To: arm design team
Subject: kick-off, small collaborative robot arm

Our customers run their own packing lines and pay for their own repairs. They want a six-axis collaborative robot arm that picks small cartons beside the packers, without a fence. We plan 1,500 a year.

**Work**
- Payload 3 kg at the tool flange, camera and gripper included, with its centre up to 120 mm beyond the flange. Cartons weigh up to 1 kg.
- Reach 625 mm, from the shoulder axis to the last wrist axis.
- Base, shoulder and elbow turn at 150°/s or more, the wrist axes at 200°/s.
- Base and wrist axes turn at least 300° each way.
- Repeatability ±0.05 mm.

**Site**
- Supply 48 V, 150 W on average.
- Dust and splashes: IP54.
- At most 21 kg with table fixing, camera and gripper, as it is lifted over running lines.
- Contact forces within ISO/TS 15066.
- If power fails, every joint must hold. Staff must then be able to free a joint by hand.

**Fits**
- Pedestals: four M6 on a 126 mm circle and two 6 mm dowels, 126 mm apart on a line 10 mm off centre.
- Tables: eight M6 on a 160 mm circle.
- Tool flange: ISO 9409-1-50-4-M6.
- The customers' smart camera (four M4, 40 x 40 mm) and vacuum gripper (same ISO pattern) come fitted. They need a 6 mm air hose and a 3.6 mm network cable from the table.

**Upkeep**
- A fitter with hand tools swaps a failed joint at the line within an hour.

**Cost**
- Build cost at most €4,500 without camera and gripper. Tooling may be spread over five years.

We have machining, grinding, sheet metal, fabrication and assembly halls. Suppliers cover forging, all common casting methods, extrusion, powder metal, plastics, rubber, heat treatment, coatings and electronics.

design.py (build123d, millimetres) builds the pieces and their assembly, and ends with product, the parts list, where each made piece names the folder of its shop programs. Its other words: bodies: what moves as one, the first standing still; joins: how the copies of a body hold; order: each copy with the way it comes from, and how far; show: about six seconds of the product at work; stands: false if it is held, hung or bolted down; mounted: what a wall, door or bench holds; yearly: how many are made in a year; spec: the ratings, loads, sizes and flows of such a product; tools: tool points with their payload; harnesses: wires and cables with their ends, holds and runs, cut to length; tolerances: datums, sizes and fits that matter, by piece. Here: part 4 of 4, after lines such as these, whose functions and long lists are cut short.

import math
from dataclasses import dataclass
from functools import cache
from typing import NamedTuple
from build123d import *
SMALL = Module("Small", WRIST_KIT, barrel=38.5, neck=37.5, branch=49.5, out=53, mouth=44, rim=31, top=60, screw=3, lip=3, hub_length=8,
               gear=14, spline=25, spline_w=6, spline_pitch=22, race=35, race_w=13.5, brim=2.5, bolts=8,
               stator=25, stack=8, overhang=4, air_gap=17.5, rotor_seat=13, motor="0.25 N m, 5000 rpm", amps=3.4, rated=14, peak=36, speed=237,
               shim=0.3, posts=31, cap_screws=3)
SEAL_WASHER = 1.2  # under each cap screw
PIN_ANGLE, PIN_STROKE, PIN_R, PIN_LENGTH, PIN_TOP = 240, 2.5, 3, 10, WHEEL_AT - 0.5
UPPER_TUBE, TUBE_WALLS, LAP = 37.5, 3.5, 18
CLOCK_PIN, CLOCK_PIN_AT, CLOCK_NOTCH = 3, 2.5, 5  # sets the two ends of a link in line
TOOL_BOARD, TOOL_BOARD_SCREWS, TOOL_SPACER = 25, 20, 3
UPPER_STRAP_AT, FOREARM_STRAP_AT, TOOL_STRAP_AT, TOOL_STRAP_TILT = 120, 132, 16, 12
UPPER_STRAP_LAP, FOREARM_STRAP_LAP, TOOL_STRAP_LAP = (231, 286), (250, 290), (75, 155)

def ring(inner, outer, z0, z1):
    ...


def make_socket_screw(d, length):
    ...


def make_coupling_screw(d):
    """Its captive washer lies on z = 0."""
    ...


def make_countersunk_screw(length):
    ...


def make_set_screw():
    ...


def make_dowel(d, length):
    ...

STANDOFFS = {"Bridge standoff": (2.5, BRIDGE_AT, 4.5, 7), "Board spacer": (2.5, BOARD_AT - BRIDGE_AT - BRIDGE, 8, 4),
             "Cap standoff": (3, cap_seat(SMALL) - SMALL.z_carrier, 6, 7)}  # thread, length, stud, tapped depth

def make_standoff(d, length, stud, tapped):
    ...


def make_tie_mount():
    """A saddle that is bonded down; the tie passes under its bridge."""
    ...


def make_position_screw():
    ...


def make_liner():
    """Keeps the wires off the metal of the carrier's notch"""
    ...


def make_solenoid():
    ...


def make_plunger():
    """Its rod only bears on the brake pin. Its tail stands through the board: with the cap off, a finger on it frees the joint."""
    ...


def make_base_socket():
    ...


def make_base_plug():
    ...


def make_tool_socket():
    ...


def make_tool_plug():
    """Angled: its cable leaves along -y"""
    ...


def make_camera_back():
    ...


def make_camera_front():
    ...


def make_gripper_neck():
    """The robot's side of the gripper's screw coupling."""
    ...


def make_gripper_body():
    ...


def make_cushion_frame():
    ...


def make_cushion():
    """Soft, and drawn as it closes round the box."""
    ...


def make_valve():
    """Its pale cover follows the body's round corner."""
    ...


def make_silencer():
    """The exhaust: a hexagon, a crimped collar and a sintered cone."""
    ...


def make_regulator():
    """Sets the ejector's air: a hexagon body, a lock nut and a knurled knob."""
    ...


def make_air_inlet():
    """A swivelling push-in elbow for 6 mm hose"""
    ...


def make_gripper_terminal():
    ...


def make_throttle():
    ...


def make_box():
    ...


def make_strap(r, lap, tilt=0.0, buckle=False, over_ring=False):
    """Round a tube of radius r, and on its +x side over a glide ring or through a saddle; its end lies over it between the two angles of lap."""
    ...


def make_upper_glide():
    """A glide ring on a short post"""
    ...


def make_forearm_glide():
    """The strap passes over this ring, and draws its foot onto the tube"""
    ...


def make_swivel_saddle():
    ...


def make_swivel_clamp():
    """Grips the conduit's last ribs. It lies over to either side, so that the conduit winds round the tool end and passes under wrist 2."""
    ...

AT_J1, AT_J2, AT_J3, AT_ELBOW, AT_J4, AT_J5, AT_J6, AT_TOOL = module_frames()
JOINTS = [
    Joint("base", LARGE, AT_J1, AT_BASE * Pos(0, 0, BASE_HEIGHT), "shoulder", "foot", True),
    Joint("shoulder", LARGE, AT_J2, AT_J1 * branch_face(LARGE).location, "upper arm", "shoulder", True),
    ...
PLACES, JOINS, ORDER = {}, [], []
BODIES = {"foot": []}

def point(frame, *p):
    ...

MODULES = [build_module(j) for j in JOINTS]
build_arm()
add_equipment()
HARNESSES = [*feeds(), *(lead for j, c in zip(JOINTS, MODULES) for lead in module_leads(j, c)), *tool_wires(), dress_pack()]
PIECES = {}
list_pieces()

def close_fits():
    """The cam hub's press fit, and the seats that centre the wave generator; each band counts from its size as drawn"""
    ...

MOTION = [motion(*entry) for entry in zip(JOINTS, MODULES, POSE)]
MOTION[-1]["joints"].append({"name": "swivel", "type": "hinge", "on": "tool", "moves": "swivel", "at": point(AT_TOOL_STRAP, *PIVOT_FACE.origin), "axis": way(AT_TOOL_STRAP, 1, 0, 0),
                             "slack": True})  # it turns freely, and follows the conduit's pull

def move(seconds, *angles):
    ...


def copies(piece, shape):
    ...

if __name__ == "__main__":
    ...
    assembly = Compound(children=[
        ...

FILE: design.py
        *copies("Screw M2.5x5", make_socket_screw(2.5, 5)),  # Screw M2.5x5
        *copies("Screw M2.5x8", make_socket_screw(2.5, 8)),  # Screw M2.5x8
        *copies("Screw M2.5x10", make_socket_screw(2.5, 10)),  # Screw M2.5x10
        *copies("Screw M3x10", make_socket_screw(3, 10)),  # Screw M3x10
        *copies("Screw M3x16", make_socket_screw(3, 16)),  # Screw M3x16
        *copies("Screw M3x25", make_socket_screw(3, 25)),  # Screw M3x25
        *copies("Screw M3x30", make_socket_screw(3, 30)),  # Screw M3x30
        *copies("Screw M4x12", make_socket_screw(4, 12)),  # Screw M4x12
        *copies("Screw M6x18", make_socket_screw(6, 18)),  # Screw M6x18
        *copies("Screw M6x25", make_socket_screw(6, 25)),  # Screw M6x25
        *copies("Cap screw", make_socket_screw(3, 8)),  # Cap screw
        *copies("Position screw", make_position_screw()),  # Position screw
        *copies("Sealing washer", ring(1.525, 3.175, 0, SEAL_WASHER)),  # Sealing washer
        *copies("Notch liner", make_liner()),  # Notch liner
        *copies("Coupling screw M3", make_coupling_screw(3)),  # Coupling screw M3
        *copies("Coupling screw M4", make_coupling_screw(4)),  # Coupling screw M4
        *copies("Tie mount", make_tie_mount()),  # Tie mount
        *copies("Countersunk screw M2.5x6", make_countersunk_screw(6)),  # Countersunk screw M2.5x6
        *copies("Countersunk screw M2.5x12", make_countersunk_screw(12)),  # Countersunk screw M2.5x12
        *copies("Set screw", make_set_screw()),  # Set screw
        *copies("Dowel", make_dowel(6, 12)),  # Dowel
        *copies("Bridge dowel", make_dowel(3, 28)),  # Bridge dowel
        *copies("Clocking pin", make_dowel(CLOCK_PIN, 6)),  # Clocking pin
        *copies("Bridge standoff", make_standoff(*STANDOFFS["Bridge standoff"])),  # Bridge standoff
        *copies("Cap standoff", make_standoff(*STANDOFFS["Cap standoff"])),  # Cap standoff
        *copies("Board spacer", make_standoff(*STANDOFFS["Board spacer"])),  # Board spacer
        *copies("Tool board spacer", ring(1.35, 2.5, 0, TOOL_SPACER)),  # Tool board spacer
        *copies("Brake solenoid", make_solenoid()),  # Brake solenoid
        *copies("Solenoid plunger", make_plunger()),  # Solenoid plunger
        *copies("Base socket", make_base_socket()),  # Base socket
        *copies("Base plug", make_base_plug()),  # Base plug
        *copies("Tool socket", make_tool_socket()),  # Tool socket
        *copies("Tool plug", make_tool_plug()),  # Tool plug
        *copies("Camera back", make_camera_back()),  # Camera back
        *copies("Camera front", make_camera_front()),  # Camera front
        *copies("Gripper neck", make_gripper_neck()),  # Gripper neck
        *copies("Gripper body", make_gripper_body()),  # Gripper body
        *copies("Cushion frame", make_cushion_frame()),  # Cushion frame
        *copies("Gripper cushion", make_cushion()),  # Gripper cushion
        *copies("Gripper valve", make_valve()),  # Gripper valve
        *copies("Air inlet", make_air_inlet()),  # Air inlet
        *copies("Air exhaust", make_silencer()),  # Air exhaust
        *copies("Air regulator", make_regulator()),  # Air regulator
        *copies("Gripper terminal", make_gripper_terminal()),  # Gripper terminal
        *copies("Gripper throttle", make_throttle()),  # Gripper throttle
        *copies("Box", make_box()),  # Box
        *copies("Upper arm glide ring", make_upper_glide()),  # Upper arm glide ring
        *copies("Forearm glide ring", make_forearm_glide()),  # Forearm glide ring
        *copies("Swivel saddle", make_swivel_saddle()),  # Swivel saddle
        *copies("Swivel clamp", make_swivel_clamp()),  # Swivel clamp
        *copies("Upper arm strap", make_strap(UPPER_TUBE, UPPER_STRAP_LAP, buckle=True)),  # Upper arm strap
        *copies("Forearm strap", make_strap(SMALL.neck, FOREARM_STRAP_LAP, over_ring=True)),  # Forearm strap
        *copies("Tool strap", make_strap(SMALL.neck, TOOL_STRAP_LAP, TOOL_STRAP_TILT)),  # Tool strap
    ])

product = {
    "name": "Six-axis collaborative robot arm, 3 kg",
    "yearly": 1500,
    "pieces": PIECES,
    "tolerances": dict(close_fits()),
    "bodies": BODIES,
    "joins": JOINS,
    **{key: [entry for m in MOTION for entry in m[key]] for key in ("joints", "couples", "drives", "stops", "springs")},
    "tools": [{"on": "Tool body-1", "at": point(AT_TOOL, 0, 0, 0), "payload_kg": 3}],  # camera and gripper take 1.7 kg of it
    "harnesses": HARNESSES,
    "order": ORDER,
    "show": [move(1, 0, -12, -12, -24, 0, 0), move(1.2, 35, -18, -25, -10, 40, -60), move(1.4, 80, 5, -30, -25, 0, -30), move(0.9, 80, 14, -15, -1, 0, -10),
             move(0.9, 50, -8, -14, -22, 0, -5), move(1, 0, 0, 0, 0, 0, 0), {"move": {j.name + " brake pin": PIN_STROKE for j in JOINTS}, "seconds": 0.2}],
    "stands": False,
    "mounted": ["Adapter plate-1"],
    "spec": {"grams": 18300, "volts": 48, "watts": 150, "ip": 54, "mates": [["Tool body-1", "PCD 50"], ["Base-1", "PCD 126"]]},
}
